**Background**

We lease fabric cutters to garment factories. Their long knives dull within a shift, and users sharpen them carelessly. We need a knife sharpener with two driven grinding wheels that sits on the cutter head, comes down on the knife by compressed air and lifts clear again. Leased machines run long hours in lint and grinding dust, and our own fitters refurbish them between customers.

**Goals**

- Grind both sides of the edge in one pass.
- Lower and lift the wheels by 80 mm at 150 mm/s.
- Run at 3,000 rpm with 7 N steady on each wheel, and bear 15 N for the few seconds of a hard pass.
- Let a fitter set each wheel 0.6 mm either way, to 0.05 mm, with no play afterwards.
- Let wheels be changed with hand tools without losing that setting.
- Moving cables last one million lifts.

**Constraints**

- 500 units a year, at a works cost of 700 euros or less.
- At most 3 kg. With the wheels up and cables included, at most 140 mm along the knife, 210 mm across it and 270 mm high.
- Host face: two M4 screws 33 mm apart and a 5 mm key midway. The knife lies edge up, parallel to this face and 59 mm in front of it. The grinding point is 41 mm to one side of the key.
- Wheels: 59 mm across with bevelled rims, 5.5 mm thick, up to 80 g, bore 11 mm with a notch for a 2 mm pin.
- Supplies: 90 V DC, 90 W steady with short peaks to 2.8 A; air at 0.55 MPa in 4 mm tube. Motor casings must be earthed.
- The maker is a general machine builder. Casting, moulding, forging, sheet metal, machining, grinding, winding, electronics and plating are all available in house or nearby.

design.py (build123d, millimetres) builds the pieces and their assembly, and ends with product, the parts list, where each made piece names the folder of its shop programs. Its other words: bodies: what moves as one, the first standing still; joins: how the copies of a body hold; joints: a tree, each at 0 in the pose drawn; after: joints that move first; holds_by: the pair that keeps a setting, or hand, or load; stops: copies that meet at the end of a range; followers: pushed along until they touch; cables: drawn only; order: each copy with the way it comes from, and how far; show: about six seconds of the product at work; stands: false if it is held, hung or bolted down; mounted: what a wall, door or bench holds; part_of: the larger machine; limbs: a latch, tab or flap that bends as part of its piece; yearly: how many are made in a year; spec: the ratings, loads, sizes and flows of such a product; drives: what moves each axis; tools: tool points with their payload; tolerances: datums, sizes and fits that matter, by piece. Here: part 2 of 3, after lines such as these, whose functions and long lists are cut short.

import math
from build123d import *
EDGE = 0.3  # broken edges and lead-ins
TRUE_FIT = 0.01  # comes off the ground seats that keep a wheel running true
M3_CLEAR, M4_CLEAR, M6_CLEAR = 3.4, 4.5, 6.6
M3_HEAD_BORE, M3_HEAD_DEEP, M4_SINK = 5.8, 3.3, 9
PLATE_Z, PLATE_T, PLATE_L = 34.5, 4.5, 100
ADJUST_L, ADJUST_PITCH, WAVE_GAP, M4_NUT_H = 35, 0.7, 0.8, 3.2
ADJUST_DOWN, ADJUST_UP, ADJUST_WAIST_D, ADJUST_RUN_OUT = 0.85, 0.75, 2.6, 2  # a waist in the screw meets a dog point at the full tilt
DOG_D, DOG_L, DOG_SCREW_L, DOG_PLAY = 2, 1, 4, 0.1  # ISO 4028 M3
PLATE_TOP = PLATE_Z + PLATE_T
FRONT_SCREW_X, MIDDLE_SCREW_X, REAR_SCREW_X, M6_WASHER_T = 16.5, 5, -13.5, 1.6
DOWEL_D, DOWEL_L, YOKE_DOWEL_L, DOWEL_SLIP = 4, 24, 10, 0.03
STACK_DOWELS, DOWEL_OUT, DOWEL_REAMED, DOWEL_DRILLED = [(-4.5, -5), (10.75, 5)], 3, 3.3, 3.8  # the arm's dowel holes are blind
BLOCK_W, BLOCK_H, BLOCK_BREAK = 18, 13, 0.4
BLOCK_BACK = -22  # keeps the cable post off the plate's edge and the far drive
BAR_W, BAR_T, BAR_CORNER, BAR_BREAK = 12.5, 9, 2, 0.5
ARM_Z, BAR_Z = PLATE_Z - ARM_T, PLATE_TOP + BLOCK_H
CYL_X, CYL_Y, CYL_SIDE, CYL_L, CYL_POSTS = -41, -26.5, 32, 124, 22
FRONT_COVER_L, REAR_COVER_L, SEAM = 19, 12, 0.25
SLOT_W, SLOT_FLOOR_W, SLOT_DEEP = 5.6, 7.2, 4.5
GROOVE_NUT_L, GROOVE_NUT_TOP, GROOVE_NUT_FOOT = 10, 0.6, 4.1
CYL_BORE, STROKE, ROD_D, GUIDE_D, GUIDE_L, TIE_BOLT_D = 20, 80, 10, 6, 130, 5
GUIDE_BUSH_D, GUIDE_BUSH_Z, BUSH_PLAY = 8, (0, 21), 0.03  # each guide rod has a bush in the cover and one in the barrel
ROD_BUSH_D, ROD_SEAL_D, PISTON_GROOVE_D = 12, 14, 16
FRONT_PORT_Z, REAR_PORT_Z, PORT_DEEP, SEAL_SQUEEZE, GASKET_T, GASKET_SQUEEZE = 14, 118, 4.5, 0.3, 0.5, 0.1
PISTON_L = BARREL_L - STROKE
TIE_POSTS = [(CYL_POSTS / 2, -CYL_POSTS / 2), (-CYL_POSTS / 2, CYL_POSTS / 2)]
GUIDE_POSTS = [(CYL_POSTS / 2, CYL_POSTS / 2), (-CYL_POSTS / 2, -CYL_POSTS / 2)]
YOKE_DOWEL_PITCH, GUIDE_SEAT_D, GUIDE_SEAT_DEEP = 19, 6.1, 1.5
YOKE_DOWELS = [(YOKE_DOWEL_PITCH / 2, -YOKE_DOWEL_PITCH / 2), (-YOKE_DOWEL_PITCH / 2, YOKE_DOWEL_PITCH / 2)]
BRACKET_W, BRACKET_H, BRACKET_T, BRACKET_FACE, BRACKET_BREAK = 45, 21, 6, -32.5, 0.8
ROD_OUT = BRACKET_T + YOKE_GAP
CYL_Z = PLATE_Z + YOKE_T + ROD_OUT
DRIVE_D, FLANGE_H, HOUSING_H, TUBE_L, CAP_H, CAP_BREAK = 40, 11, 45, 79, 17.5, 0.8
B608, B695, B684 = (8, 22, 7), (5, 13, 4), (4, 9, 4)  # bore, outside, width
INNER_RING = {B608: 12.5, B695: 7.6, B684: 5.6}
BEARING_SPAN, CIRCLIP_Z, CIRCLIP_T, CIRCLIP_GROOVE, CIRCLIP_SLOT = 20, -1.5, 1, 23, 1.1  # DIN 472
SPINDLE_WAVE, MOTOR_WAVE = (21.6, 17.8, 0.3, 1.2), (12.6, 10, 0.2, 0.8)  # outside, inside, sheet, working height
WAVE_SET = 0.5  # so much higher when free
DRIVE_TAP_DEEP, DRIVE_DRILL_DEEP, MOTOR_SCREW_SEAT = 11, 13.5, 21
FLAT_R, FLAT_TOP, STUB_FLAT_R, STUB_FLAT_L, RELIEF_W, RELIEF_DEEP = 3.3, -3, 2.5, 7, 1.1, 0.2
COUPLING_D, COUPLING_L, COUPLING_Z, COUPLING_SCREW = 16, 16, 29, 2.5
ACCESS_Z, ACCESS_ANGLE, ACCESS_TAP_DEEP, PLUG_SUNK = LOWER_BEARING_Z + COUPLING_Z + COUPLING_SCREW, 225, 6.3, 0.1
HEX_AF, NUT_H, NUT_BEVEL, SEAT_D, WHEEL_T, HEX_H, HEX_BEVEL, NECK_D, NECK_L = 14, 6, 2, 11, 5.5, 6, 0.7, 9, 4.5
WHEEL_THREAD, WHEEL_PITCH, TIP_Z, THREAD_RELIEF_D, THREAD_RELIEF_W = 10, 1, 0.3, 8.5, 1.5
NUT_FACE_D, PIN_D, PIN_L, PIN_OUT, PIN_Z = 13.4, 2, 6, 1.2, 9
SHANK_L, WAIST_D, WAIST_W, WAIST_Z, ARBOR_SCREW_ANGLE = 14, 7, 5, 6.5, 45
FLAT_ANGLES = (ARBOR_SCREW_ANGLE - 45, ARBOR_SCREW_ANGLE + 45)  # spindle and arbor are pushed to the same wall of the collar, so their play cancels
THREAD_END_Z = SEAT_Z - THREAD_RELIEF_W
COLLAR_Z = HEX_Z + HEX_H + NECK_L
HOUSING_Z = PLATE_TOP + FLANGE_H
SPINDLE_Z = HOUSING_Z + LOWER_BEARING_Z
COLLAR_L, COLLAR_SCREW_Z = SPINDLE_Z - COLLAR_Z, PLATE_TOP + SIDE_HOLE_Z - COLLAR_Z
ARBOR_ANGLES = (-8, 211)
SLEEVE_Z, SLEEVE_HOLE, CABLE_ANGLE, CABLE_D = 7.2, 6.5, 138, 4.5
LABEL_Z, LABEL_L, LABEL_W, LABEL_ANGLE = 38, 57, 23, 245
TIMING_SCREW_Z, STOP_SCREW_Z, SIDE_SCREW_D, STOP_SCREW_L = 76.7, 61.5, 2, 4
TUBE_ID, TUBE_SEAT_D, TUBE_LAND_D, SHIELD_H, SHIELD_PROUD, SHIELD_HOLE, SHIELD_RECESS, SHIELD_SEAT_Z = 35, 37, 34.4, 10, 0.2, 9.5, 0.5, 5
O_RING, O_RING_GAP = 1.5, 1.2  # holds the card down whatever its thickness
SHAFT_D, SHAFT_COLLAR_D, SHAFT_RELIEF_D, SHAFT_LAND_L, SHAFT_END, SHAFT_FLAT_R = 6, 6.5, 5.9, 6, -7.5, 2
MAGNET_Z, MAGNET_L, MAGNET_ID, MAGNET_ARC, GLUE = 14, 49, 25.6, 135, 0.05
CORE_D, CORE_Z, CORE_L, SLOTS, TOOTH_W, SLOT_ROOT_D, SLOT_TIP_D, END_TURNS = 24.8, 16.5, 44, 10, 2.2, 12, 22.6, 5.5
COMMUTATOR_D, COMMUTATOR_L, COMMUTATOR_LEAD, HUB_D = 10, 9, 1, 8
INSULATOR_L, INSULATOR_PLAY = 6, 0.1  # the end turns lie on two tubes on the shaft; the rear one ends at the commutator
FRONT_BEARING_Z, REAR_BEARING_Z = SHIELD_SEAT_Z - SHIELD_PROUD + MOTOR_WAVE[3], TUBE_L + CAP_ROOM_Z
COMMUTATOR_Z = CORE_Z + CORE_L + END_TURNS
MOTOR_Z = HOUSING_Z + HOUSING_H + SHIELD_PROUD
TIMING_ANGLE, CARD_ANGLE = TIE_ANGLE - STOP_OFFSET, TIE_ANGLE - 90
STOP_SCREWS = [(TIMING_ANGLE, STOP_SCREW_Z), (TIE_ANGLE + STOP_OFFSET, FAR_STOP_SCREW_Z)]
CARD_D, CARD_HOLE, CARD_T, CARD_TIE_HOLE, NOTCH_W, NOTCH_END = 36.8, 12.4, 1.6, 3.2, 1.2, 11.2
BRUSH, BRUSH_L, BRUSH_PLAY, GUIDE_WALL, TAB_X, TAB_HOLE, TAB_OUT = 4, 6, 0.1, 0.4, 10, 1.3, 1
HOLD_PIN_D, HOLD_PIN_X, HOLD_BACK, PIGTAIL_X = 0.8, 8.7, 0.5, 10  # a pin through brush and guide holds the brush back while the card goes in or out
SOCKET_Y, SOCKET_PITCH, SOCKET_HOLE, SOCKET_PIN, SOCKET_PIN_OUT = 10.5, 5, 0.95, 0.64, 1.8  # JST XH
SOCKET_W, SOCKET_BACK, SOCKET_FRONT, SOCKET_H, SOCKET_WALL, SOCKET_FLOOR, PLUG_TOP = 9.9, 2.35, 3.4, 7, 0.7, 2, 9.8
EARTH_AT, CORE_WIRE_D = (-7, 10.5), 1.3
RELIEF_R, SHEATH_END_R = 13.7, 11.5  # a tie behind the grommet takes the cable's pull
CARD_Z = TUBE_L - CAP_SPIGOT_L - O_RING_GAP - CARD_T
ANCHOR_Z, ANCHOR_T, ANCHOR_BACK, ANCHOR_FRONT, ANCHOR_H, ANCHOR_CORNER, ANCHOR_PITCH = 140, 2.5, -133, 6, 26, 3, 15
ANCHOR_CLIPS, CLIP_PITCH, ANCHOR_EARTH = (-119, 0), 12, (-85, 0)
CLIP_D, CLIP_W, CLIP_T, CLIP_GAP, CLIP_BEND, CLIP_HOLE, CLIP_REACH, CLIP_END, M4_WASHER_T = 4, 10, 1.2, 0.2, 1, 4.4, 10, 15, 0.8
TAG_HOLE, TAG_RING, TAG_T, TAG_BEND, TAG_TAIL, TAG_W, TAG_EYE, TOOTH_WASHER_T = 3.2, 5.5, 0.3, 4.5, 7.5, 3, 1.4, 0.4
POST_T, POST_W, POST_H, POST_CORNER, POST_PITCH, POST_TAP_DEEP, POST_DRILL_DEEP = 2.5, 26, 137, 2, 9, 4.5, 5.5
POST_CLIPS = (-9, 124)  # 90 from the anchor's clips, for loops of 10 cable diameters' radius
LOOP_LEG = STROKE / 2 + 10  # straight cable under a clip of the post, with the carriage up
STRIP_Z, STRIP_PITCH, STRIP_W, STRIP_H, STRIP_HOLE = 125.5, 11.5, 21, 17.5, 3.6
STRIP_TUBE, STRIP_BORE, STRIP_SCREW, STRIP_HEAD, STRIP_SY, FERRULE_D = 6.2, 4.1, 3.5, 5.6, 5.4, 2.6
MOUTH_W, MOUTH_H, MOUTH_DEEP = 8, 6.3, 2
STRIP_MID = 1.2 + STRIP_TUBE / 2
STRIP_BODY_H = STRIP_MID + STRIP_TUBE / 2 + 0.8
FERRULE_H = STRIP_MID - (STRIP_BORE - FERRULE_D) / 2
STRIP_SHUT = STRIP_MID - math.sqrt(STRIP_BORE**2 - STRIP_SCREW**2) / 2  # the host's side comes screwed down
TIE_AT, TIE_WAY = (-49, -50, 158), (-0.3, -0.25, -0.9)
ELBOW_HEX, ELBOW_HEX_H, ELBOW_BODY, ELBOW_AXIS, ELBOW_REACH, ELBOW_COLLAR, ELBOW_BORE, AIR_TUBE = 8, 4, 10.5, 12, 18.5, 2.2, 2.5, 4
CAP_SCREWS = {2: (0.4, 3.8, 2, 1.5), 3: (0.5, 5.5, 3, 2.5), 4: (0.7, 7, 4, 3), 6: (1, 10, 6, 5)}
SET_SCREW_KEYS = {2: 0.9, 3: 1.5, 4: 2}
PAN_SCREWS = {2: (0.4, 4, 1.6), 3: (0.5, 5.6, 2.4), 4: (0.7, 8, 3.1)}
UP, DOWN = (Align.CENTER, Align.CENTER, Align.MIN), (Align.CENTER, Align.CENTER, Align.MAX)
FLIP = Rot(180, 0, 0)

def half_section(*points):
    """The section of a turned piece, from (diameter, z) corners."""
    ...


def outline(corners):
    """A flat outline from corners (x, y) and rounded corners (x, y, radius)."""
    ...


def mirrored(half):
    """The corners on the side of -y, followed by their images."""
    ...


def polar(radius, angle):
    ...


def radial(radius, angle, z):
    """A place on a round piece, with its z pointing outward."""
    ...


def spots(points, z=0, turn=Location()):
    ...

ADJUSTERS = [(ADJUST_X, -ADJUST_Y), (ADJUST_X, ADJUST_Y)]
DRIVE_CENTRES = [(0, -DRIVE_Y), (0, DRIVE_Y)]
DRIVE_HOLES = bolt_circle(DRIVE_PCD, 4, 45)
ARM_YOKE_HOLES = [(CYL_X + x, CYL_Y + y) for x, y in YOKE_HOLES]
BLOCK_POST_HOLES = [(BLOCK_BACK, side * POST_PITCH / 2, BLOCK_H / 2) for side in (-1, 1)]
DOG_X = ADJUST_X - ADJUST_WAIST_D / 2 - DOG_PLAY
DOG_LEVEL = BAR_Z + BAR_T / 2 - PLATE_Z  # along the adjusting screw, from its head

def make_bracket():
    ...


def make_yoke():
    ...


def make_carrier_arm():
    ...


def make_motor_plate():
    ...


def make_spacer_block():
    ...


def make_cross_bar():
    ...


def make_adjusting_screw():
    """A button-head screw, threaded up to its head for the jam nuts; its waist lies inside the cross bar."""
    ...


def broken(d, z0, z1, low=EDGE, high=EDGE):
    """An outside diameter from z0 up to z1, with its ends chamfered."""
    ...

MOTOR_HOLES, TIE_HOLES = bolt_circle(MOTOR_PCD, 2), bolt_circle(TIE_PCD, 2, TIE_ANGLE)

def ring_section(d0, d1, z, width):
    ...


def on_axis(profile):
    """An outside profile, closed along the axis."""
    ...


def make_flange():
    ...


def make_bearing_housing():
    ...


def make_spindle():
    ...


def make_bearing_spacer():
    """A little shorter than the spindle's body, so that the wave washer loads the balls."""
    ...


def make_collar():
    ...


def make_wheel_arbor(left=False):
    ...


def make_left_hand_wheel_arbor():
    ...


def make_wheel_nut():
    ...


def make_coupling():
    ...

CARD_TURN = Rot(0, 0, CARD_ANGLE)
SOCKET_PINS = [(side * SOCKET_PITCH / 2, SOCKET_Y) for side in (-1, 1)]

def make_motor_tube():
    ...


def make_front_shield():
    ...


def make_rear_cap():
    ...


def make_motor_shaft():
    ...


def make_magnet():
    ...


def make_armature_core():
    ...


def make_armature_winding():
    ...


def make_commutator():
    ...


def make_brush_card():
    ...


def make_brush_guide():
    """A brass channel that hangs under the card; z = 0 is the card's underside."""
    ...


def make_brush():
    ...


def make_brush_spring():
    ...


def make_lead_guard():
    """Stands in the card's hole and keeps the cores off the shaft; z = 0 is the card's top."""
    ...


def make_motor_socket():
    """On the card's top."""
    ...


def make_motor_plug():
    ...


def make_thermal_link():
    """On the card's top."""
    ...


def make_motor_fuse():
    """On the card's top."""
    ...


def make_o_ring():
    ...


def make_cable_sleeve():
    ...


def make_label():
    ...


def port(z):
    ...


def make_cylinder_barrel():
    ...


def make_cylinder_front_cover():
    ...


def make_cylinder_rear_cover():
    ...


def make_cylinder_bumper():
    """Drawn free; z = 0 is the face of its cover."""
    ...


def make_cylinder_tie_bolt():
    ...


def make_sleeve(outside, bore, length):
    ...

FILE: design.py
def make_piston_rod():
    """Rod and piston, from the rod's end."""
    z = ROD_OUT + FRONT_COVER_L + STROKE
    with BuildPart() as rod:
        revolve(half_section((4, 0), *broken(ROD_D, 0, z, high=0), *broken(CYL_BORE - 0.1, z, z + PISTON_L), (0, z + PISTON_L), (0, 10), (4, 10)))
        revolve(ring_section(PISTON_GROOVE_D, CYL_BORE, z + 2, 3), mode=Mode.SUBTRACT)  # for the magnet
        revolve(ring_section(PISTON_GROOVE_D, CYL_BORE, z + 7.5, 3), mode=Mode.SUBTRACT)  # for the seal
    return rod.part


def make_guide_rod():
    with BuildPart() as rod:
        revolve(half_section((3, 0), *broken(GUIDE_D, 0, GUIDE_L), (0, GUIDE_L), (0, 8), (3, 8)))
    return rod.part


def make_elbow_stud():
    with BuildPart() as stud:
        with BuildSketch():
            RegularPolygon(ELBOW_HEX / 2, 6, major_radius=False)
        extrude(amount=ELBOW_HEX_H)
        Cylinder(5 / 2, 4, align=DOWN)
        chamfer(stud.faces().sort_by(Axis.Z)[0].edges(), 0.5)
        Cylinder(ELBOW_BORE / 2 + 1, ELBOW_HEX_H + 4, align=UP)  # the body swivels on this
        revolve(ring_section(ELBOW_BORE, ELBOW_BORE + 2.8, ELBOW_HEX_H + 2.5, 1))
        Hole(ELBOW_BORE / 2)
    return stud.part


def make_elbow_body():
    outward = Location((0, 0, ELBOW_AXIS), (0, 90, 0))
    with BuildPart() as body:
        with Locations((0, 0, ELBOW_HEX_H)):
            Cylinder(ELBOW_BODY / 2, ELBOW_AXIS - ELBOW_HEX_H, align=UP)
        with Locations(outward):
            Cylinder(ELBOW_BODY / 2, ELBOW_REACH - ELBOW_COLLAR, align=UP)
            Sphere(ELBOW_BODY / 2)
        chamfer(body.faces().sort_by(Axis.X)[-1].edges(), 0.6)
        with Locations((0, 0, ELBOW_HEX_H)):
            Cylinder(ELBOW_BORE / 2 + 1, 4, align=UP, mode=Mode.SUBTRACT)
            Cylinder(ELBOW_BORE / 2, ELBOW_AXIS - ELBOW_HEX_H, align=UP, mode=Mode.SUBTRACT)
        revolve(ring_section(ELBOW_BORE, ELBOW_BORE + 2.8, ELBOW_HEX_H + 2.5, 1), mode=Mode.SUBTRACT)
        with Locations(outward):
            Cylinder(AIR_TUBE / 2 + 2, ELBOW_REACH, align=UP)  # release collar
            Cylinder(ELBOW_BORE / 2, ELBOW_REACH, align=UP, mode=Mode.SUBTRACT)
        with Locations(outward * Pos(0, 0, ELBOW_REACH)):
            Cylinder(AIR_TUBE / 2 + 0.1, 15, align=DOWN, mode=Mode.SUBTRACT)
        with Locations((0, 0, ELBOW_AXIS)):
            Cylinder(ELBOW_BORE / 2, ELBOW_BODY / 2, align=DOWN, mode=Mode.SUBTRACT)
    return body.part


# ---------------------------------------------------------------- wiring

POLES = [(side * STRIP_PITCH / 2, 0) for side in (-1, 1)]
CLAMPS = [(x, side * STRIP_SY) for x, _ in POLES for side in (-1, 1)]
ANCHOR_OUTLINE = mirrored([(ANCHOR_BACK, -ANCHOR_H / 2, ANCHOR_CORNER), (ANCHOR_FRONT, -ANCHOR_H / 2, ANCHOR_CORNER)])
ANCHOR_HOLES = [(0, side * ANCHOR_PITCH / 2) for side in (-1, 1)]
POST_OUTLINE = [(x, y, POST_CORNER) for x, y in (
    (-BLOCK_W / 2, 0), (BLOCK_W / 2, 0), (BLOCK_W / 2, POST_H), (BLOCK_W / 2 - POST_W, POST_H), (BLOCK_W / 2 - POST_W, POST_W - BLOCK_W))]
POST_HOLES = [(y, PLATE_T + z) for _, y, z in BLOCK_POST_HOLES]
ANCHOR_CLIP_SCREWS, POST_CLIP_SCREWS = ([(x, y + side * CLIP_PITCH / 2) for side in (-1, 1)] for x, y in (ANCHOR_CLIPS, POST_CLIPS))


def make_terminal_housing():
    with BuildPart() as housing:
        Box(2 * STRIP_PITCH - 3, STRIP_HOLE + 2.4, 2.5, align=UP)  # the web that joins the poles
        with BuildSketch(Plane.XZ):
            with Locations(*[(x, STRIP_BODY_H / 2) for x, _ in POLES]):
                RectangleRounded(STRIP_PITCH - 1, STRIP_BODY_H, 1.2)
        extrude(amount=STRIP_W / 2, both=True)
        with Locations(*CLAMPS):
            Cylinder(STRIP_HEAD / 2 + 1.05, STRIP_H, align=UP)
        Hole(STRIP_HOLE / 2)
        with Locations(*[Location((x, 0, STRIP_MID), (90, 0, 0)) for x, _ in POLES]):
            Hole(STRIP_TUBE / 2 + 0.03)
        with Locations(*[(x, side * STRIP_W / 2, STRIP_MID) for x, _ in POLES for side in (-1, 1)]):
            Box(MOUTH_W, 2 * MOUTH_DEEP, MOUTH_H, mode=Mode.SUBTRACT)
        with Locations(*[(x, y, STRIP_MID) for x, y in CLAMPS]):
            Cylinder(STRIP_SCREW / 2 + 0.5, STRIP_H, align=UP, mode=Mode.SUBTRACT)
        with Locations(*[(x, y, STRIP_MID + STRIP_TUBE / 2) for x, y in CLAMPS]):
            Cylinder(STRIP_HEAD / 2 + 0.25, STRIP_H, align=UP, mode=Mode.SUBTRACT)
    return housing.part


def make_terminal_tube():
    with BuildPart() as tube:
        with Locations(Rot(90, 0, 0)):
            Cylinder(STRIP_TUBE / 2, STRIP_W - 2 * MOUTH_DEEP)
            Hole(STRIP_BORE / 2)
        with Locations((0, -STRIP_SY), (0, STRIP_SY)):
            Cylinder(STRIP_SCREW / 2, STRIP_H, align=UP, mode=Mode.SUBTRACT)
    return tube.part


def make_terminal_screw():
    """From its tip."""
    length = STRIP_H - 1.5 - STRIP_MID - STRIP_BORE / 2
    with BuildPart() as screw:
        Cylinder(STRIP_SCREW / 2, length, align=UP)
        with Locations((0, 0, length)):
            Cylinder(STRIP_HEAD / 2, 0.7 * STRIP_SCREW, align=DOWN)
            Box(STRIP_HEAD + 1, 0.8, 1.8, mode=Mode.SUBTRACT)
    return screw.part


def make_ferrule():
    with BuildPart() as ferrule:
        revolve(half_section((FERRULE_D - 0.5, -8), (FERRULE_D, -8), (FERRULE_D, 0.2), (4.6, 1), (4.6, 2.2), (5.6, 3), (5.6, 7.5), (4.6, 7.5), (3.6, 1.6), (FERRULE_D - 0.5, 0.6)))
    return ferrule.part


def make_groove_nut():
    """A wedge for the cylinder's groove; z = 0 is the cylinder's face."""
    flare = (SLOT_FLOOR_W - SLOT_W) / 2 / SLOT_DEEP  # carries the terminal strip or the cable anchor
    with BuildPart() as nut:
        with BuildSketch(Plane.XZ):
            Polygon(*[(side * (SLOT_W / 2 + flare * deep), -deep) for side, deep in ((1, GROOVE_NUT_TOP), (-1, GROOVE_NUT_TOP), (-1, GROOVE_NUT_FOOT), (1, GROOVE_NUT_FOOT))], align=None)
        extrude(amount=GROOVE_NUT_L / 2, both=True)
        Hole(3 / 2)
    return nut.part


def make_cable_anchor():
    """Holds the standing end of both moving cables, and the unit's earth point."""
    with BuildPart() as anchor:
        extrude(outline(ANCHOR_OUTLINE), ANCHOR_T)
        with Locations(*ANCHOR_HOLES):
            Hole(M3_CLEAR / 2)
        with Locations(*ANCHOR_CLIP_SCREWS):
            Hole(4 / 2)
        with Locations(ANCHOR_EARTH):
            Hole(3 / 2)
    return anchor.part


def make_cable_post():
    """Stands on the carrier arm and holds the riding end of both loops, so that nothing flexes at the motors."""
    with BuildPart() as post:
        extrude(outline(POST_OUTLINE), POST_T)
        with Locations(*POST_HOLES):
            Hole(M3_CLEAR / 2)
        with Locations(*POST_CLIP_SCREWS):
            Hole(4 / 2)
    return post.part


def make_cable_clip():
    """Drawn closed; the cable runs along y, and the screw is at +x."""
    loop, bend = (CLIP_D + CLIP_T) / 2, CLIP_BEND + CLIP_T / 2
    centre, upper_leg = loop + CLIP_T / 2, 1.5 * CLIP_T + CLIP_GAP
    fall = math.degrees(math.asin((centre - upper_leg - bend) / (loop + bend)))
    knee = polar(loop + bend, fall)[0]
    with BuildPart() as clip:
        with BuildLine(Plane.XZ) as band:
            Line((CLIP_END, CLIP_T / 2), (0, CLIP_T / 2))
            CenterArc((0, centre), loop, -90, -270 - fall)
            CenterArc((knee, upper_leg + bend), bend, 180 - fall, 90 + fall)
            Line((knee, upper_leg), (CLIP_END, upper_leg))
        with BuildSketch(Plane(origin=(CLIP_END, 0, CLIP_T / 2), x_dir=(0, 1, 0), z_dir=(-1, 0, 0))):
            Rectangle(CLIP_W, CLIP_T)
        sweep(path=band.line)
        with Locations((CLIP_REACH, 0)):
            Hole(CLIP_HOLE / 2)
        fillet(clip.edges().filter_by(Axis.Z).group_by(Axis.X)[-1], 0.4 * CLIP_W)
    return clip.part


def make_earth_tag():
    with BuildPart() as tag:
        with BuildSketch():
            Circle(TAG_RING / 2)
            Rectangle(TAG_BEND, TAG_W, align=(Align.MIN, Align.CENTER))
            Circle(TAG_HOLE / 2, mode=Mode.SUBTRACT)
        extrude(amount=TAG_T)
        with BuildSketch(Plane.YZ.offset(TAG_BEND)):
            Rectangle(TAG_W, TAG_TAIL - TAG_W / 2, align=(Align.CENTER, Align.MIN))
            with Locations((0, TAG_TAIL - TAG_W / 2)):
                Circle(TAG_W / 2)
                Circle(TAG_EYE / 2, mode=Mode.SUBTRACT)
        extrude(amount=TAG_T / 2, both=True)
    return tag.part


def make_cable_tie(width, tail):
    with BuildPart() as tie:
        Cylinder(CABLE_D / 2 + 1, width)
        with Locations((CABLE_D / 2, 0)):
            Box(4, 5.6, width + 0.8, align=(Align.MIN, Align.CENTER, Align.CENTER))
            with Locations((2, 0)):
                Box(2, 2.8, width - 0.8, align=(Align.CENTER, Align.MAX, Align.CENTER), mode=Mode.SUBTRACT)  # the pawl's room
                Box(1, tail, 0.75 * width, align=(Align.CENTER, Align.MIN, Align.CENTER))
        Hole(CABLE_D / 2)
    return tie.part


# ---------------------------------------------------------------- standard parts

def shank(d, length, pitch):
    return [(0, -length), (d - 1.2 * pitch, -length), (d, 0.6 * pitch - length)]


def key_socket(z, key):
    with BuildSketch(Plane.XY.offset(z)) as socket:
        RegularPolygon(key / 2, 6, major_radius=False)
    return socket.sketch


def make_cap_screw(d, length):
    pitch, head, high, key = CAP_SCREWS[d]
    with BuildPart() as screw:
        revolve(half_section(*shank(d, length, pitch), (d, 0), (head, 0), (head, 0.9 * high), (0.9 * head, high), (0, high)))
        extrude(key_socket(high, key), -0.55 * high, mode=Mode.SUBTRACT)
    return screw.part


def make_countersunk_screw(length):
    with BuildPart() as screw:
        revolve(half_section(*shank(4, length, ADJUST_PITCH), (4, -2.48), (8.96, 0), (0, 0)))
        extrude(key_socket(0, 2.5), -1.76, mode=Mode.SUBTRACT)
    return screw.part


def make_pan_screw(d, length):
    pitch, head, high = PAN_SCREWS[d]
    with BuildPart() as screw:
        revolve(half_section(*shank(d, length, pitch), (d, 0), (head, 0), (head, 0.45 * high), (0.85 * head, 0.8 * high), (0.58 * head, high), (0, high)))
        with Locations((0, 0, high), Location((0, 0, high), (0, 0, 90))):
            Box(0.5 * head, 0.12 * head, 1.2 * high, mode=Mode.SUBTRACT)
    return screw.part


def make_set_screw(d, length):
    with BuildPart() as screw:
        revolve(half_section(*shank(d, length, CAP_SCREWS[d][0]), (d, 0), (0, 0)))
        extrude(key_socket(0, SET_SCREW_KEYS[d]), -min(1.95, 0.78 * d), mode=Mode.SUBTRACT)
    return screw.part


def make_dog_screw():
    with BuildPart() as screw:
        revolve(half_section((0, -DOG_SCREW_L), (DOG_D, -DOG_SCREW_L), (DOG_D, DOG_L - DOG_SCREW_L), (3, DOG_L + 0.3 - DOG_SCREW_L), (3, 0), (0, 0)))
        extrude(key_socket(0, 1.5), -1.2, mode=Mode.SUBTRACT)
    return screw.part


def make_m4_nut():
    with BuildPart() as nut:
        extrude(key_socket(0, 7), M4_NUT_H)
        revolve(half_section((4, 0), (7, 0), (8.2, 0.45), (8.2, M4_NUT_H - 0.45), (7, M4_NUT_H), (4, M4_NUT_H)), mode=Mode.INTERSECT)
    return nut.part


def make_dowel(d, length):
    with BuildPart() as dowel:
        revolve(on_axis(broken(d, 0, length, d / 10, d / 10)))
    return dowel.part


def ball_track(size, grown):
    """The row of balls, where it dips into the inner raceway."""
    race, width = INNER_RING[size] + 0.1, size[2]
    with BuildSketch(Plane.XZ) as track:
        with Locations((race / 2 + 0.1 * width, width / 2)):
            Circle(0.22 * width + grown)
    return track.sketch


def make_inner_ring(size):
    with BuildPart() as ring:
        revolve(ring_section(size[0], INNER_RING[size], 0, size[2]))
        revolve(ball_track(size, 0.03), mode=Mode.SUBTRACT)
    return ring.part


def make_outer_ring(size):
    _, outside, width = size
    race, land = INNER_RING[size] + 0.1, 0.85 * outside
    with BuildPart() as ring:
        revolve(half_section((race, EDGE), (land, EDGE), (land, 0), *broken(outside, 0, width), (land, width), (land, width - EDGE), (race, width - EDGE)))
        revolve(ball_track(size, 0))
    return ring.part


def make_wave_washer(size):
    """Drawn at its free height, from the underside of its room."""
    outside, inside, sheet, high = size
    wave = (high + WAVE_SET - sheet) / 2
    rims = [Edge.make_spline([(*polar(d / 2, a), wave - WAVE_SET / 2 + wave * math.cos(math.radians(3 * a))) for a in range(0, 360, 10)], periodic=True) for d in (inside, outside)]
    with BuildPart() as washer:
        extrude(Face.make_surface_from_curves(*rims), amount=sheet, dir=(0, 0, 1))
    return washer.part


def make_circlip():
    outer, lug, width, hole, gap = CIRCLIP_GROOVE / 2, 4.2, 2.5, 2, 5.1
    reach, across = outer - lug + hole, gap / 2 + hole
    turn = math.asin(across / reach)
    with BuildPart() as ring:
        with BuildSketch():
            Circle(outer + width)
            with Locations((0, -0.2 * width)):
                Circle(outer - 0.8 * width, mode=Mode.SUBTRACT)  # thins toward its lugs
            with Locations(Rot(0, 0, math.degrees(turn))):
                with Locations((-gap / 4, -outer)):
                    Rectangle(2 * hole + gap / 2, 2 * lug)
            mirror(about=Plane.YZ)
            Circle(outer, mode=Mode.INTERSECT)
            Rectangle(gap, 2 * outer, align=(Align.CENTER, Align.MAX), mode=Mode.SUBTRACT)
            with Locations(*[(side * across, -reach * math.cos(turn)) for side in (-1, 1)]):
                Circle(hole / 2, mode=Mode.SUBTRACT)
        extrude(amount=CIRCLIP_T)
    return ring.part


# ---------------------------------------------------------------- places

CYLINDER = Pos(CYL_X, CYL_Y, CYL_Z)
DRIVES = [Location((x, y, 0), (0, 0, turn)) for (x, y), turn in zip(DRIVE_CENTRES, (0, 180))]
ARBORS = [Location((x, y, 0), (0, 0, turn)) for (x, y), turn in zip(DRIVE_CENTRES, ARBOR_ANGLES)]
STRIP = Location((CYL_X, CYL_Y - CYL_SIDE / 2, STRIP_Z), (90, 0, 0))
ANCHOR = Plane((CYL_X - CYL_SIDE / 2, CYL_Y, ANCHOR_Z), x_dir=(0, -1, 0), z_dir=(-1, 0, 0)).location
POST = Plane((BLOCK_BACK, 0, PLATE_Z), x_dir=(0, -1, 0), z_dir=(-1, 0, 0)).location
CLIPS = [plate * Location((x, y, face), (0, 0, turn)) * Pos(-CLIP_REACH, 0)
         for plate, face, screws in ((ANCHOR, ANCHOR_T, ANCHOR_CLIP_SCREWS), (POST, POST_T, POST_CLIP_SCREWS)) for (x, y), turn in zip(screws, (180, 0))]
CARDS = [drive * Pos(0, 0, MOTOR_Z + CARD_Z) * CARD_TURN for drive in DRIVES]
EARTH_POINTS = [*[card * Pos(*EARTH_AT, REAR_BEARING_Z - CARD_Z) * FLIP * Rot(0, 0, 90) for card in CARDS], ANCHOR * Pos(*ANCHOR_EARTH, ANCHOR_T) * Rot(0, 0, 180)]
PISTON_Z = FRONT_COVER_L + STROKE
BRUSH_Z = -(BRUSH + BRUSH_PLAY) / 2
CLIP_LEGS = 2 * CLIP_T + CLIP_GAP
JAM_NUT_Z = PLATE_TOP + WAVE_GAP


def in_drives(shape, z, *places):
    """A copy for each of the places in drive A, then in drive B."""
    return [drive * Pos(0, 0, z) * place * shape for drive in DRIVES for place in places or [Location()]]


def on_cards(shape, z, *places):
    """The same, about the brush cards."""
    return [card * Pos(0, 0, z) * place * shape for card in CARDS for place in places or [Location()]]


if __name__ == "__main__":
    opposite = [Location(), Rot(0, 0, 180)]
    m4_nut, pan_m3, m3x8, set_m4, elbow_up = make_m4_nut(), make_pan_screw(3, 6), make_cap_screw(3, 8), make_set_screw(4, 5), Location((0, 0, GASKET_T), (0, 0, -90))
    tie_bolt, guide_rod, guide_bush = make_cylinder_tie_bolt(), make_guide_rod(), make_sleeve(GUIDE_BUSH_D, GUIDE_D + BUSH_PLAY, FRONT_COVER_L)
    elbow_stud, elbow_body, pin, dowel, yoke_dowel = make_elbow_stud(), make_elbow_body(), make_dowel(PIN_D, PIN_L), make_dowel(DOWEL_D, DOWEL_L), make_dowel(DOWEL_D, YOKE_DOWEL_L)
    sunk_m4, m3x12, adjuster, dog_screw, ear_washer = make_countersunk_screw(12), make_cap_screw(3, 12), make_adjusting_screw(), make_dog_screw(), make_sleeve(9, 4.3, 0.5)
    groove_nut, clip, clip_washer, pan_m4 = make_groove_nut(), make_cable_clip(), make_sleeve(9, 4.3, M4_WASHER_T), make_pan_screw(4, 6)
    tooth_washer, earth_tag = make_sleeve(6, 3.2, TOOTH_WASHER_T), make_earth_tag()
    terminal_tube, terminal_screw, ferrule, gasket = make_terminal_tube(), make_terminal_screw(), make_ferrule(), make_sleeve(8, 5, GASKET_T + GASKET_SQUEEZE)
    spindle_bearings = spots([(0, 0)]) + spots([(0, 0)], BEARING_SPAN)
    assembly = Compound(children=[
        CYLINDER * make_bracket(),  # Bracket-1
        CYLINDER * make_cylinder_front_cover(),  # Cylinder front cover-1
        CYLINDER * Pos(0, 0, FRONT_COVER_L) * make_cylinder_barrel(),  # Cylinder barrel-1
        CYLINDER * Pos(0, 0, CYL_L - REAR_COVER_L) * make_cylinder_rear_cover(),  # Cylinder rear cover-1
        *[CYLINDER * at * tie_bolt for at in spots(TIE_POSTS)],  # Cylinder tie bolt
        CYLINDER * Pos(0, 0, 1) * make_sleeve(ROD_SEAL_D, ROD_D - 2 * SEAL_SQUEEZE, 3),  # Cylinder rod seal-1
        CYLINDER * Pos(0, 0, 4) * make_sleeve(ROD_BUSH_D, ROD_D + 2 * BUSH_PLAY, 7),  # Cylinder rod bush-1
        *[CYLINDER * at * guide_bush for z in GUIDE_BUSH_Z for at in spots(GUIDE_POSTS, z)],  # Cylinder guide bush
        *[CYLINDER * at * make_cylinder_bumper() for at in (Pos(0, 0, FRONT_COVER_L), Pos(0, 0, CYL_L - REAR_COVER_L) * FLIP)],  # Cylinder bumper
        CYLINDER * Pos(0, 0, -ROD_OUT) * make_piston_rod(),  # Cylinder piston rod-1
        CYLINDER * Pos(0, 0, PISTON_Z + 2) * make_sleeve(CYL_BORE - 0.5, PISTON_GROOVE_D, 3),  # Cylinder piston magnet-1
        CYLINDER * Pos(0, 0, PISTON_Z + 7.5) * make_sleeve(CYL_BORE + 2 * SEAL_SQUEEZE, PISTON_GROOVE_D, 3),  # Cylinder piston seal-1
        *[CYLINDER * at * guide_rod for at in spots(GUIDE_POSTS, -ROD_OUT - GUIDE_SEAT_DEEP)],  # Cylinder guide rod
        *[CYLINDER * port(z) * gasket for z in (FRONT_PORT_Z, REAR_PORT_Z)],  # Elbow sealing washer
        *[CYLINDER * port(z) * elbow_up * elbow_stud for z in (FRONT_PORT_Z, REAR_PORT_Z)],  # Elbow stud
        *[CYLINDER * port(z) * elbow_up * elbow_body for z in (FRONT_PORT_Z, REAR_PORT_Z)],  # Elbow body
        *[CYLINDER * at * sunk_m4 for at in spots(TIE_POSTS, -BRACKET_T, FLIP)],  # Countersunk screw
        Pos(CYL_X, CYL_Y, PLATE_Z) * FLIP * sunk_m4,  # Countersunk screw-3
        Pos(CYL_X, CYL_Y, PLATE_Z) * make_yoke(),  # Yoke-1
        *[Pos(CYL_X, CYL_Y, PLATE_Z) * at * m3x8 for at in spots(GUIDE_POSTS, M3_HEAD_DEEP, FLIP)],  # Guide rod screw
        *[Pos(CYL_X, CYL_Y, PLATE_Z) * at * yoke_dowel for at in spots(YOKE_DOWELS, -DOWEL_OUT)],  # Yoke dowel
        Pos(0, 0, ARM_Z) * make_carrier_arm(),  # Carrier arm-1
        *[at * m3x12 for at in spots(ARM_YOKE_HOLES, ARM_Z, FLIP)],  # Arm screw
        Pos(0, 0, PLATE_Z) * make_motor_plate(),  # Motor plate-1
        Pos(0, 0, PLATE_TOP) * make_spacer_block(),  # Spacer block-1
        Pos(0, 0, BAR_Z) * make_cross_bar(),  # Cross bar-1
        *[at * dowel for at in spots(STACK_DOWELS, PLATE_Z - DOWEL_OUT)],  # Dowel
        Pos(FRONT_SCREW_X, 0, ARM_Z - M6_WASHER_T) * make_sleeve(12, 6.4, M6_WASHER_T),  # Stack washer-1
        Pos(FRONT_SCREW_X, 0, ARM_Z - M6_WASHER_T) * FLIP * make_cap_screw(6, 35),  # Stack screw-1
        Pos(MIDDLE_SCREW_X, 0, ARM_Z) * FLIP * make_cap_screw(6, 30),  # Middle stack screw-1
        Pos(REAR_SCREW_X, 0, ARM_Z) * FLIP * make_cap_screw(6, 20),  # Block screw-1
        *[at * adjuster for at in spots(ADJUSTERS, PLATE_Z, FLIP)],  # Adjusting screw
        *[Location((DOG_X - DOG_SCREW_L, y, PLATE_Z + DOG_LEVEL), (0, -90, 0)) * dog_screw for _, y in ADJUSTERS],  # Tilt stop screw
        *[at * ear_washer for at in spots(ADJUSTERS, PLATE_TOP)],  # Ear wave washer
        *[at * Pos(0, 0, k * M4_NUT_H) * m4_nut for at in spots(ADJUSTERS, JAM_NUT_Z, Rot(0, 0, 10)) for k in (0, 1)],  # Jam nut
        *[at * m4_nut for at in spots(ADJUSTERS, BAR_Z + BAR_T, Rot(0, 0, 35))],  # Lock nut
        *in_drives(make_cap_screw(3, 25), PLATE_Z, *spots(DRIVE_HOLES, 0, FLIP)),  # Drive screw
        *in_drives(make_flange(), PLATE_TOP),  # Flange
        *in_drives(make_bearing_housing(), HOUSING_Z),  # Bearing housing
        *in_drives(set_m4, HOUSING_Z, radial(DRIVE_D / 2 - PLUG_SUNK, ACCESS_ANGLE, ACCESS_Z)),  # Access plug
        *in_drives(make_circlip(), HOUSING_Z + CIRCLIP_Z),  # Circlip

        *in_drives(make_outer_ring(B608), SPINDLE_Z, *spindle_bearings),  # Spindle bearing outer ring
        *in_drives(make_inner_ring(B608), SPINDLE_Z, *spindle_bearings),  # Spindle bearing inner ring
        *in_drives(make_wave_washer(SPINDLE_WAVE), SPINDLE_Z + BEARING_SPAN + B608[2]),  # Spindle wave washer
        *in_drives(make_bearing_spacer(), SPINDLE_Z + B608[2]),  # Bearing spacer
        *in_drives(make_spindle(), SPINDLE_Z),  # Spindle
        *in_drives(make_collar(), COLLAR_Z),  # Collar
        *in_drives(set_m4, COLLAR_Z, *[radial(FLAT_R + 5, a, COLLAR_SCREW_Z) for a in FLAT_ANGLES]),  # Collar set screw
        *in_drives(set_m4, COLLAR_Z, radial(WAIST_D / 2 + 5, ARBOR_SCREW_ANGLE, WAIST_Z)),  # Arbor set screw
        ARBORS[0] * make_left_hand_wheel_arbor(),  # Left-hand wheel arbor-1
        ARBORS[1] * make_wheel_arbor(),  # Wheel arbor-1
        *[at * radial(SEAT_D / 2 + PIN_OUT - PIN_L, 0, PIN_Z) * pin for at in ARBORS],  # Drive pin
        ARBORS[0] * make_wheel_nut(),  # Left-hand wheel nut-1
        ARBORS[1] * make_wheel_nut(),  # Wheel nut-1
        *in_drives(make_coupling(), SPINDLE_Z + COUPLING_Z, Rot(0, 0, ACCESS_ANGLE - 90)),  # Coupling
        *in_drives(make_set_screw(3, 5), SPINDLE_Z + COUPLING_Z, radial(STUB_FLAT_R + 5, ACCESS_ANGLE, COUPLING_SCREW), radial(SHAFT_FLAT_R + 5, ACCESS_ANGLE, COUPLING_L - COUPLING_SCREW)),  # Coupling set screw
        *in_drives(make_cap_screw(3, 30), HOUSING_Z, *spots(MOTOR_HOLES, MOTOR_SCREW_SEAT, FLIP)),  # Motor screw
        *in_drives(make_front_shield(), MOTOR_Z - SHIELD_PROUD),  # Front shield
        *in_drives(make_motor_tube(), MOTOR_Z),  # Motor tube
        *on_cards(make_magnet(), MAGNET_Z - CARD_Z, *opposite),  # Motor stator magnet
        *in_drives(make_motor_shaft(), MOTOR_Z),  # Motor shaft
        *in_drives(make_armature_core(), MOTOR_Z + CORE_Z),  # Motor rotor core
        *in_drives(make_armature_winding(), MOTOR_Z + CORE_Z),  # Motor rotor winding
        *in_drives(make_sleeve(HUB_D, SHAFT_COLLAR_D + INSULATOR_PLAY, INSULATOR_L), MOTOR_Z + CORE_Z - INSULATOR_L),  # Front shaft insulator
        *in_drives(make_sleeve(HUB_D, SHAFT_RELIEF_D + INSULATOR_PLAY, END_TURNS), MOTOR_Z + CORE_Z + CORE_L),  # Rear shaft insulator
        *in_drives(make_commutator(), MOTOR_Z + COMMUTATOR_Z),  # Commutator
        *in_drives(make_outer_ring(B695), MOTOR_Z + FRONT_BEARING_Z),  # Motor bearing outer ring
        *in_drives(make_inner_ring(B695), MOTOR_Z + FRONT_BEARING_Z),  # Motor bearing inner ring
        *in_drives(make_outer_ring(B684), MOTOR_Z + REAR_BEARING_Z),  # Motor rear bearing outer ring
        *in_drives(make_inner_ring(B684), MOTOR_Z + REAR_BEARING_Z),  # Motor rear bearing inner ring
        *in_drives(make_wave_washer(MOTOR_WAVE), MOTOR_Z - SHIELD_PROUD + SHIELD_SEAT_Z),  # Motor wave washer
        *on_cards(make_brush_card(), 0),  # Brush card
        *on_cards(make_brush_guide(), 0, *opposite),  # Brush guide
        *on_cards(make_brush(), BRUSH_Z, *opposite),  # Carbon brush
        *on_cards(make_brush_spring(), BRUSH_Z, *[radial(COMMUTATOR_D / 2 + BRUSH_L, a, 0) for a in (0, 180)]),  # Brush spring
        *on_cards(make_lead_guard(), CARD_T),  # Lead guard
        *on_cards(make_thermal_link(), CARD_T),  # Thermal link
        *on_cards(make_motor_fuse(), CARD_T),  # Motor fuse
        *on_cards(make_motor_socket(), CARD_T),  # Motor socket
        *on_cards(make_motor_plug(), CARD_T),  # Motor plug
        *on_cards(make_o_ring(), CARD_T + O_RING_GAP / 2),  # Card O-ring
        *in_drives(make_rear_cap(), MOTOR_Z + TUBE_L),  # Rear cap
        *in_drives(make_cap_screw(3, 90), MOTOR_Z + TUBE_L, *spots(TIE_HOLES, CAP_H - M3_HEAD_DEEP)),  # Tie screw
        *in_drives(make_pan_screw(SIDE_SCREW_D, STOP_SCREW_L), MOTOR_Z, radial(DRIVE_D / 2, *STOP_SCREWS[0])),  # Magnet stop screw
        *in_drives(make_set_screw(SIDE_SCREW_D, STOP_SCREW_L), MOTOR_Z, radial(DRIVE_D / 2, *STOP_SCREWS[1])),  # Magnet set screw
        *in_drives(make_pan_screw(SIDE_SCREW_D, 3), MOTOR_Z, radial(DRIVE_D / 2, TIMING_ANGLE, TIMING_SCREW_Z)),  # Timing screw
        *[at * tooth_washer for at in EARTH_POINTS],  # Tooth washer
        *[at * Pos(0, 0, TOOTH_WASHER_T) * earth_tag for at in EARTH_POINTS],  # Earth tag
        *[at * Pos(0, 0, TOOTH_WASHER_T + TAG_T) * pan_m3 for at in EARTH_POINTS],  # Earth screw
        *in_drives(make_cable_sleeve(), MOTOR_Z + TUBE_L, radial(DRIVE_D / 2, CABLE_ANGLE, SLEEVE_Z)),  # Cable grommet
        *in_drives(make_cable_tie(2.5, 3.5), MOTOR_Z + TUBE_L, radial(RELIEF_R, CABLE_ANGLE, SLEEVE_Z)),  # Strain relief tie
        *in_drives(make_label(), MOTOR_Z + LABEL_Z, Rot(0, 0, LABEL_ANGLE)),  # Rating label
        STRIP * make_terminal_housing(),  # Terminal strip housing-1
        *[STRIP * at * terminal_tube for at in spots(POLES, STRIP_MID)],  # Terminal strip tube
        *[STRIP * Pos(x, y, FERRULE_H + FERRULE_D / 2 if y > 0 else STRIP_SHUT) * terminal_screw for x, y in CLAMPS],  # Terminal strip screw
        *[STRIP * Location((x, STRIP_W / 2 - 2, FERRULE_H), (-90, 0, 0)) * ferrule for x, _ in POLES],  # Ferrule
        *[at * groove_nut for at in (STRIP, *[ANCHOR * place for place in spots(ANCHOR_HOLES)])],  # Groove nut
        STRIP * Pos(0, 0, STRIP_BODY_H) * make_pan_screw(3, 12),  # Strip screw-1
        ANCHOR * make_cable_anchor(),  # Cable anchor-1
        *[ANCHOR * at * pan_m3 for at in spots(ANCHOR_HOLES, ANCHOR_T)],  # Anchor screw
        POST * make_cable_post(),  # Cable post-1
        *[POST * at * pan_m3 for at in spots(POST_HOLES, POST_T)],  # Post screw
        *[at * clip for at in CLIPS],  # Cable clip
        *[at * Pos(CLIP_REACH, 0, CLIP_LEGS) * clip_washer for at in CLIPS],  # Clip washer
        *[at * Pos(CLIP_REACH, 0, CLIP_LEGS + M4_WASHER_T) * pan_m4 for at in CLIPS],  # Clip screw
        Plane(TIE_AT, z_dir=TIE_WAY).location * Rot(0, 0, 180) * make_cable_tie(4.8, 4),  # Cable tie-1
    ])


def thread(male, d, pitch, start, end):
    return {"male": male, "d": d, "pitch": pitch, "from": list(start), "to": list(end)}


def made(folder, material, finish, **more):
    return {"folder": folder, "material": material, "finish": finish, **more}


def bought(name, material, finish, grams, **more):
    return {"bought": name, "material": material, "finish": finish, "grams": grams, **more}


def copies(n, *names, each=1):
    """The copies of these pieces that belong to drive n, which has each of them so many times."""
    return [f"{name}-{(n - 1) * each + k}" for name in names for k in range(1, each + 1)]


def put(what, way=None, travel=None, **more):
    return {"put": [what] if isinstance(what, str) else what, **({"from": list(way), "travel": travel} if way else {}), **more}


def point(place):
    return [round(v, 2) for v in place.position]


def outward(n, angle):
    return [*polar(1, angle + 180 * (n - 1)), 0]


ABOVE, BELOW, LEFT = (0, 0, 1), (0, 0, -1), (-1, 0, 0)
SIDES = {1: "A", 2: "B"}
BLACK_STEEL, BLACK_ALUMINIUM = "blackened steel", "#26262e anodised aluminium"
AIR_CYLINDER = "guided compact air cylinder 20 x 80, double-acting, magnetic piston, rubber bumpers at both ends, 10 bar"
ELBOW = "one-touch swivel elbow fitting, M5 for 4 mm air tube, 10 bar"
TERMINAL_STRIP = "two-way screw terminal strip in clear nylon, 450 V 41 A"
CYLINDER_FIXED = ["Cylinder front cover-1", "Cylinder barrel-1", "Cylinder rear cover-1", "Cylinder rod seal-1", "Cylinder rod bush-1", *copies(1, "Cylinder tie bolt", each=2),
                  *copies(1, "Cylinder guide bush", each=4), *copies(1, "Cylinder bumper", each=2)]
CYLINDER_MOVING = ["Cylinder piston rod-1", "Cylinder piston magnet-1", "Cylinder piston seal-1", *copies(1, "Cylinder guide rod", each=2)]
CLIP_PARTS = ("Cable clip", "Clip washer", "Clip screw")
# Spindle A turns clockwise as seen from its nut and B against it, so a wheel's drag tightens either nut
ARBOR, WHEEL_NUT = {1: "Left-hand wheel arbor-1", 2: "Wheel arbor-1"}, {1: "Left-hand wheel nut-1", 2: "Wheel nut-1"}
# Degrees of the adjusting screw for the full tilt: the jam nuts press the ear down, the inner rim of the head lifts it
TURN_DOWN, TURN_UP = (round(360 * way / ADJUST_PITCH) for way in (ADJUST_DOWN, ADJUST_UP))
LOCK_TURN = TURN_DOWN + 100


def standing(n):
    """What stands on a wing."""
    return [*copies(n, "Flange", "Bearing housing", "Access plug", "Circlip", "Bearing spacer", "Spindle wave washer", "Front shield", "Motor tube", "Motor wave washer", "Motor bearing outer ring",
                    "Motor rear bearing outer ring", "Brush card", "Thermal link", "Motor fuse", "Lead guard", "Motor socket", "Motor plug", "Card O-ring", "Rear cap", "Timing screw", "Tooth washer", "Earth tag", "Earth screw",
                    "Magnet stop screw", "Magnet set screw", "Cable grommet", "Strain relief tie", "Rating label", "Ear wave washer"), *copies(n, "Drive screw", each=4),
            *copies(n, "Spindle bearing outer ring", "Motor screw", "Motor stator magnet", "Brush guide", "Carbon brush", "Brush spring", "Tie screw", each=2)]


def turning(n):
    return [*copies(n, "Spindle", "Collar", "Arbor set screw", "Drive pin", "Coupling", "Motor shaft", "Motor rotor core", "Motor rotor winding", "Commutator", "Motor bearing inner ring",
                    "Motor rear bearing inner ring", "Front shaft insulator", "Rear shaft insulator"), ARBOR[n], WHEEL_NUT[n], *copies(n, "Spindle bearing inner ring", "Collar set screw", "Coupling set screw", each=2)]


def drive_joins(n):
    pairs = lambda first, second, how: [[a, f"{second}-{n}", how] for a in copies(n, first, each=2)]
    singles = (("Motor bearing inner ring", "Motor shaft", "press"), ("Motor rear bearing inner ring", "Motor shaft", "press"), ("Motor rotor core", "Motor shaft", "press"),
               ("Commutator", "Motor shaft", "glue"), ("Motor rotor winding", "Commutator", "solder"), ("Motor socket", "Brush card", "solder"), ("Thermal link", "Brush card", "solder"), ("Motor fuse", "Brush card", "solder"), ("Motor plug", "Motor socket", "press"),
               ("Rating label", "Motor tube", "glue"), ("Cable grommet", "Rear cap", "snap"), ("Front shaft insulator", "Motor shaft", "glue"), ("Rear shaft insulator", "Motor shaft", "glue"))
    return [*pairs("Spindle bearing inner ring", "Spindle", "press"), *pairs("Motor stator magnet", "Motor tube", "glue"), *pairs("Brush guide", "Brush card", "solder"),
            *[[*copies(n, a, b), how] for a, b, how in singles], [f"Drive pin-{n}", ARBOR[n], "press"]]


def earth_steps(n, way):
    return [put(name, way, 12) for name in copies(n, "Tooth washer", "Earth tag", "Earth screw")]


def drive_steps(n):
    """Motor and spindle unit, each built aside, and then joined."""
    side = SIDES[n]
    one, two = lambda name: f"{name}-{n}", lambda name: copies(n, name, each=2)
    front, rear = (copies(n, f"{name} inner ring", f"{name} outer ring") for name in ("Motor bearing", "Motor rear bearing"))
    lower, upper = zip(two("Spindle bearing inner ring"), two("Spindle bearing outer ring"))
    return [
        {"group": f"stator {side}", "steps": [
            put(one("Motor tube")), *[put(name, outward(n, angle), 10) for name, (angle, _) in zip(copies(n, "Magnet stop screw", "Magnet set screw"), STOP_SCREWS)],
            put(two("Motor stator magnet"), ABOVE, 70), put(one("Rating label"), outward(n, LABEL_ANGLE), 10)]},
        *[{"group": f"holder {k}", "steps": [put(f"Brush guide-{k}"), put(f"Brush spring-{k}", ABOVE, 10), put(f"Carbon brush-{k}", ABOVE, 10)]} for k in (2 * n - 1, 2 * n)],
        {"group": f"brush gear {side}", "steps": [put(one("Brush card")), put(one("Motor socket"), ABOVE, 10), put(one("Thermal link"), ABOVE, 10), put(one("Motor fuse"), ABOVE, 10), *[put(f"@holder {k}", BELOW, 10) for k in (2 * n - 1, 2 * n)]]},
        {"group": f"cap {side}", "steps": [
            put(one("Rear cap")), put(one("Cable grommet"), outward(n, CABLE_ANGLE), 10), put(one("Strain relief tie"), in_place="tied"), *earth_steps(n, BELOW)]},
        {"group": f"armature {side}", "steps": [
            put(one("Motor shaft")), put(one("Motor rotor core"), ABOVE, 85), put(one("Front shaft insulator"), BELOW, 30), put(one("Rear shaft insulator"), ABOVE, 40),
            put(one("Commutator"), ABOVE, 35), put(one("Motor rotor winding"), in_place="wound"), put(front, BELOW, 20), put(rear, ABOVE, 10)]},
        {"group": f"motor {side}", "steps": [
            put(one("Front shield")), put(one("Motor wave washer"), ABOVE, 10), put(f"@armature {side}", ABOVE, 25), put(f"@stator {side}", ABOVE, 100), put(f"@brush gear {side}", ABOVE, 30),
            put(one("Lead guard"), ABOVE, 25), put(one("Card O-ring"), ABOVE, 25), put(one("Timing screw"), outward(n, TIMING_ANGLE), 10), put(one("Motor plug"), ABOVE, 20),
            put(f"@cap {side}", ABOVE, 25), put(two("Tie screw"), ABOVE, 95), put(one("Coupling"), BELOW, 15), put(two("Coupling set screw")[1], outward(n, ACCESS_ANGLE), 25)]},
        {"group": f"spindle {side}", "steps": [put(one("Spindle")), put(list(lower), BELOW, 25), put(one("Bearing spacer"), ABOVE, 35), put(list(upper), ABOVE, 20)]},
        {"group": f"arbor {side}", "steps": [put(ARBOR[n]), put(one("Drive pin"), [*polar(1, ARBOR_ANGLES[n - 1]), 0], 10), put(WHEEL_NUT[n], BELOW, 10)]},
        {"group": f"drive {side}", "steps": [
            put(one("Bearing housing")), put(one("Spindle wave washer"), BELOW, 35), put(f"@spindle {side}", BELOW, 45), put(one("Circlip"), BELOW, 20),
            put(f"@motor {side}", ABOVE, 25), put(two("Motor screw"), BELOW, 60), put(two("Coupling set screw")[0], outward(n, ACCESS_ANGLE), 25),
            put(one("Access plug"), outward(n, ACCESS_ANGLE), 10), put(one("Collar"), BELOW, 20), *[put(name, outward(n, angle), 20) for name, angle in zip(two("Collar set screw"), FLAT_ANGLES)]]},
    ]


def wing_steps(n):
    side = SIDES[n]
    return [put(f"Flange-{n}", ABOVE, 10), put(f"@drive {side}", ABOVE, 45), put(copies(n, "Drive screw", each=4), BELOW, 30)]


def adjuster_steps(n):
    return [put(f"Ear wave washer-{n}", (1, 0, 0), 15), *[put(nut, (1, 0, 0), 15) for nut in copies(n, "Jam nut", each=2)],
            put(f"Adjusting screw-{n}", BELOW, 40), put(f"Tilt stop screw-{n}", LEFT, 10), put(f"Lock nut-{n}", ABOVE, 15)]


# Each motor cable is high-flex PUR, 3 x 0.34 mm2, rated for a radius of 7.5 diameters in continuous flexing; it flexes only in its loop behind the drives
# The runs that keep their shape: from the grommet to the post's clip, and from the anchor's clip to the end of the sheath
CABLE_WAYS = {
    1: ([(-25, -6, 178), (-28, -1, 167)],
        [(-63, 75, 156), (-63, 52, 171), (-62, 30, 196), (-60, 12, 216), (-58, -4, 219), (-61, -23, 207), (-64, -39, 192), (-59, -45, 181), (-50, -52, 172), (-42, -52, 158)]),
    2: ([(23, 0, 182), (20, -10, 189), (10, -12, 210), (-3, -12, 226), (-15, -8, 228), (-29, 0, 229), (-34, 19, 219), (-29, 21, 192)],
        [(-60, 95, 167), (-56, 74, 171), (-55, 52, 172), (-55, 30, 191), (-55, 10, 209), (-54, -8, 212), (-56, -27, 200), (-50, -37, 190), (-45, -46, 173), TIE_AT, (-53, -55, 148), (-59, -63, 140),
         (-69, -72, 140), (-79, -75, 149), (-80, -72, 162), (-69, -64, 171), (-50, -60, 167), (-40, -55, 162), (-36, -49, 159)]),
}
EARTH_WAY = (-102, 9, 11)  # over the anchor, where both earth cores cross cable A
# Radius and angle of the live cores, from the plug the long way round the lead guard, so that the cap can be lifted to reach the plug
CORE_WAY, CORE_BEND = [(11, 20), (11, -25), (10, -70), (9, -110), (8.5, -145)], 4
PIGTAIL_D, PIGTAIL_SPAN, PIGTAIL_LOOP = 0.5, 3, 3.5


def through_clip(body, clip, way):
    """Both mouths of a clip, for a cable that runs that way."""
    middle = clip * Pos(0, 0, CLIP_D / 2 + CLIP_T)
    return [[body, point(Pos(Vector(way) * side * CLIP_W / 2) * middle), list(way)] for side in (-1, 1)]


def rolling_loop(start, end):
    """The half circle that hangs between two clips."""
    start, end = (Vector(x, y, start[2] - LOOP_LEG) for x, y, _ in (start, end))
    bend = Edge.make_tangent_arc(start, BELOW, end)
    return [["carriage", point(Pos(bend @ (k / 6))), point(Pos(bend % (k / 6)))] for k in range(7)]


def motor_cables(n):
    """The sheath, its three cores at each end, and the brushes' pigtails; the live cores of drive B cross in the plug."""
    card, (anchor_clip, post_clip), (riding, resting) = CARDS[n - 1], CLIPS[n - 1::2], CABLE_WAYS[n]
    level, out = TUBE_L + SLEEVE_Z - CARD_Z, outward(n, CABLE_ANGLE)
    in_cap = lambda x, y, z, *way: ["carriage", point(card * Pos(x, y, z)), *map(list, way)]
    inner_end, outer_end = (in_cap(*polar(radius, CABLE_ANGLE - CARD_ANGLE), level, out) for radius in (SHEATH_END_R, DRIVE_D / 2 + 5))
    carried, clipped = through_clip("carriage", post_clip, BELOW), through_clip("frame", anchor_clip, ABOVE)
    loop = rolling_loop(carried[1][1], clipped[0][1])
    sheath = [inner_end, outer_end, *[["carriage", list(p)] for p in riding], *carried, *loop, *clipped, *[["frame", list(p)] for p in resting]]
    cables = [{"d": CABLE_D, "finish": "black rubber", "through": sheath}]
    for (x, y), (pole, _), finish in zip(SOCKET_PINS if n == 1 else reversed(SOCKET_PINS), POLES, ("black plastic", "#e8dfc8 plastic")):
        apart = -x / SOCKET_PITCH * CORE_WIRE_D
        round_guard = [in_cap(*polar(radius, angle), level + apart) for radius, angle in CORE_WAY]
        in_plug = [in_cap(x, y, CARD_T + high, ABOVE) for high in (SOCKET_H, PLUG_TOP)]
        arch = in_cap(x + CORE_BEND, y - 1, CARD_T + PLUG_TOP + CORE_BEND + apart)
        cables.append({"d": CORE_WIRE_D, "finish": finish, "through": [*in_plug, arch, *round_guard, inner_end]})
        clamp, mouth = (point(STRIP * Pos(pole + (n - 1.5) * shift, y, FERRULE_H)) for shift, y in ((0, STRIP_SY), (1.6, STRIP_W / 2 + 5.5)))
        cables.append({"d": CORE_WIRE_D, "finish": finish, "through": [sheath[-1], ["frame", mouth, list(BELOW)], ["frame", clamp, list(BELOW)]]})
    cap_eye, anchor_eye = (point(EARTH_POINTS[k] * Pos(TAG_BEND, 0, TOOTH_WASHER_T + TAG_TAIL - TAG_W / 2)) for k in (n - 1, 2))
    cables.append({"d": CORE_WIRE_D, "finish": "#7fb52a plastic", "through": [["carriage", cap_eye, outward(n, CARD_ANGLE - 90)], inner_end]})
    cables.append({"d": CORE_WIRE_D, "finish": "#7fb52a plastic", "through": [clipped[1], ["frame", point(ANCHOR * Pos(EARTH_WAY))], ["frame", anchor_eye, [0, -1, 0]]]})
    for side in (-1, 1):
        cables.append({"d": PIGTAIL_D, "finish": "copper", "through": [
            in_cap(side * PIGTAIL_X, 0, BRUSH_Z + BRUSH / 2, ABOVE), in_cap(side * PIGTAIL_X, PIGTAIL_SPAN / 2, CARD_T + PIGTAIL_LOOP), in_cap(side * TAB_X, PIGTAIL_SPAN, CARD_T, BELOW)]})
    return cables


def dowel_holes(places, z):
    return {"general": "ISO 2768-mK", "features": [{"at": [x, y, z], "size": "H7", "position": 0.02} for x, y in places]}


ON_SHANK = [0, (B608[0] - TRUE_FIT) / 2, COLLAR_Z + SHANK_L - 2]
ARBOR_TOLERANCES = {"general": "ISO 2768-mK", "datums": [[NECK_D / 2 - 0.2, 0, COLLAR_Z], ON_SHANK],
                    "features": [{"at": ON_SHANK, "size": "js5", "ra": 0.4}, {"at": [0, (SEAT_D - TRUE_FIT) / 2, PIN_Z], "size": "js5", "position": 0.01, "ra": 0.4}]}

product = {
    "name": "Twin-motor knife sharpener with pneumatic lift",
    "yearly": 500,
    "part_of": "multi-ply fabric cutter head",
    "stands": False,
    "mounted": ["Bracket-1"],
    "pieces": {
        "Bracket": made("bracket", "steel C45", BLACK_STEEL),
        "Yoke": made("yoke", "aluminium 7075-T6", "aluminium"),  # bears the narrow ends of the guide rods
        "Carrier arm": made("carrier_arm", "mild steel S235", BLACK_STEEL),
        "Motor plate": made("motor_plate", "spring steel", BLACK_STEEL),
        "Spacer block": made("spacer_block", "mild steel S235", BLACK_STEEL),
        "Cross bar": made("cross_bar", "steel C45", BLACK_STEEL, threads=[thread(False, 4, ADJUST_PITCH, (x, y, 0), (x, y, BAR_T)) for x, y in ADJUSTERS]),
        "Flange": made("flange", "aluminium 6061-T6", BLACK_ALUMINIUM),
        "Bearing housing": made("bearing_housing", "aluminium 6061-T6", BLACK_ALUMINIUM),
        "Spindle": made("spindle", "alloy steel 42CrMo4", "steel"),
        "Bearing spacer": made("bearing_spacer", "aluminium 6061-T6", "aluminium"),
        "Collar": made("collar", "steel C45", BLACK_STEEL),
        "Wheel arbor": made("wheel_arbor", "steel C45", BLACK_STEEL, threads=[thread(True, WHEEL_THREAD, WHEEL_PITCH, (0, 0, TIP_Z), (0, 0, THREAD_END_Z))]),
        "Left-hand wheel arbor": made("left_hand_wheel_arbor", "steel C45", BLACK_STEEL, threads=[thread(True, WHEEL_THREAD, WHEEL_PITCH, (0, 0, TIP_Z), (0, 0, THREAD_END_Z))]),
        "Wheel nut": made("wheel_nut", "free-cutting steel 11SMnPb30", "zinc steel", threads=[thread(False, WHEEL_THREAD, WHEEL_PITCH, (0, 0, 0), (0, 0, NUT_H))]),
        "Left-hand wheel nut": made("left_hand_wheel_nut", "free-cutting steel 11SMnPb30", "zinc steel", threads=[thread(False, WHEEL_THREAD, WHEEL_PITCH, (0, 0, 0), (0, 0, NUT_H))]),
        "Adjusting screw": made("adjusting_screw", "alloy steel 42CrMo4", BLACK_STEEL, threads=[thread(True, 4, ADJUST_PITCH, (0, 0, -ADJUST_L), (0, 0, -ADJUST_RUN_OUT))]),
        "Cable anchor": made("cable_anchor", "mild steel S235", "zinc steel"),
        "Cable post": made("cable_post", "mild steel S235", BLACK_STEEL),
        "Front shield": made("front_shield", "aluminium 6061-T6", "aluminium"),
        "Motor tube": made("motor_tube", "mild steel S235", BLACK_STEEL),
        "Rear cap": made("rear_cap", "aluminium 6061-T6", BLACK_ALUMINIUM),
        "Motor shaft": made("motor_shaft", "steel C45", "steel"),
        "Brush card": made("brush_card", "FR4", "green"),
        "Brush spring": made("brush_spring", "stainless steel 304", "stainless steel"),
        "Lead guard": made("lead_guard", "phenolic laminate", "brown plastic"),
        # The maker winds the armature: 43 ohm and 0.205 N m an ampere, so 0.095 N m at 3000 rpm and 0.5 A; it idles at 4000 rpm and stalls at 2.1 A
        "Motor stator magnet": bought("ferrite arc magnet Y30 for a 35 mm motor tube, 135 deg, 49 long", "ferrite", "dark grey", 40),
        "Motor rotor core": bought("armature lamination stack for a DC motor, 24.8 x 44, 10 slots, bore 6, epoxy-coated", "laminated silicon steel", "steel", 90),
        "Motor rotor winding": bought("enamelled copper wire 0.16, class H, 200 m: 10 coils of 140 turns, 90 V 0.5 A", "enamelled copper wire", "copper", 38),
        "Front shaft insulator": bought("aramid paper insulating tube 8 x 6.6, class H, cut to 6", "aramid paper", "#e8dfc8 plastic", 0.1),
        "Rear shaft insulator": bought("aramid paper insulating tube 8 x 6, class H, cut to 5.5", "aramid paper", "#e8dfc8 plastic", 0.12),
        "Commutator": bought("moulded hook commutator 10 x 5 x 9, 10 bars", "copper on phenolic", "copper", 2.5),
        "Brush guide": bought("brass holder with solder tabs for a 4 x 4 carbon brush", "brass", "brass", 0.45),
        "Carbon brush": bought("carbon brush 4 x 4 x 6 with copper pigtail", "carbon graphite", "black", 0.17),
        "Motor socket": bought("keyed board socket JST XH, 3 ways with the middle pin out, 250 V 3 A", "pa66", "white plastic", 0.3),
        "Motor plug": bought("keyed crimp plug JST XH, 3 ways with two contacts, 250 V 3 A", "pa66", "white plastic", 0.3),
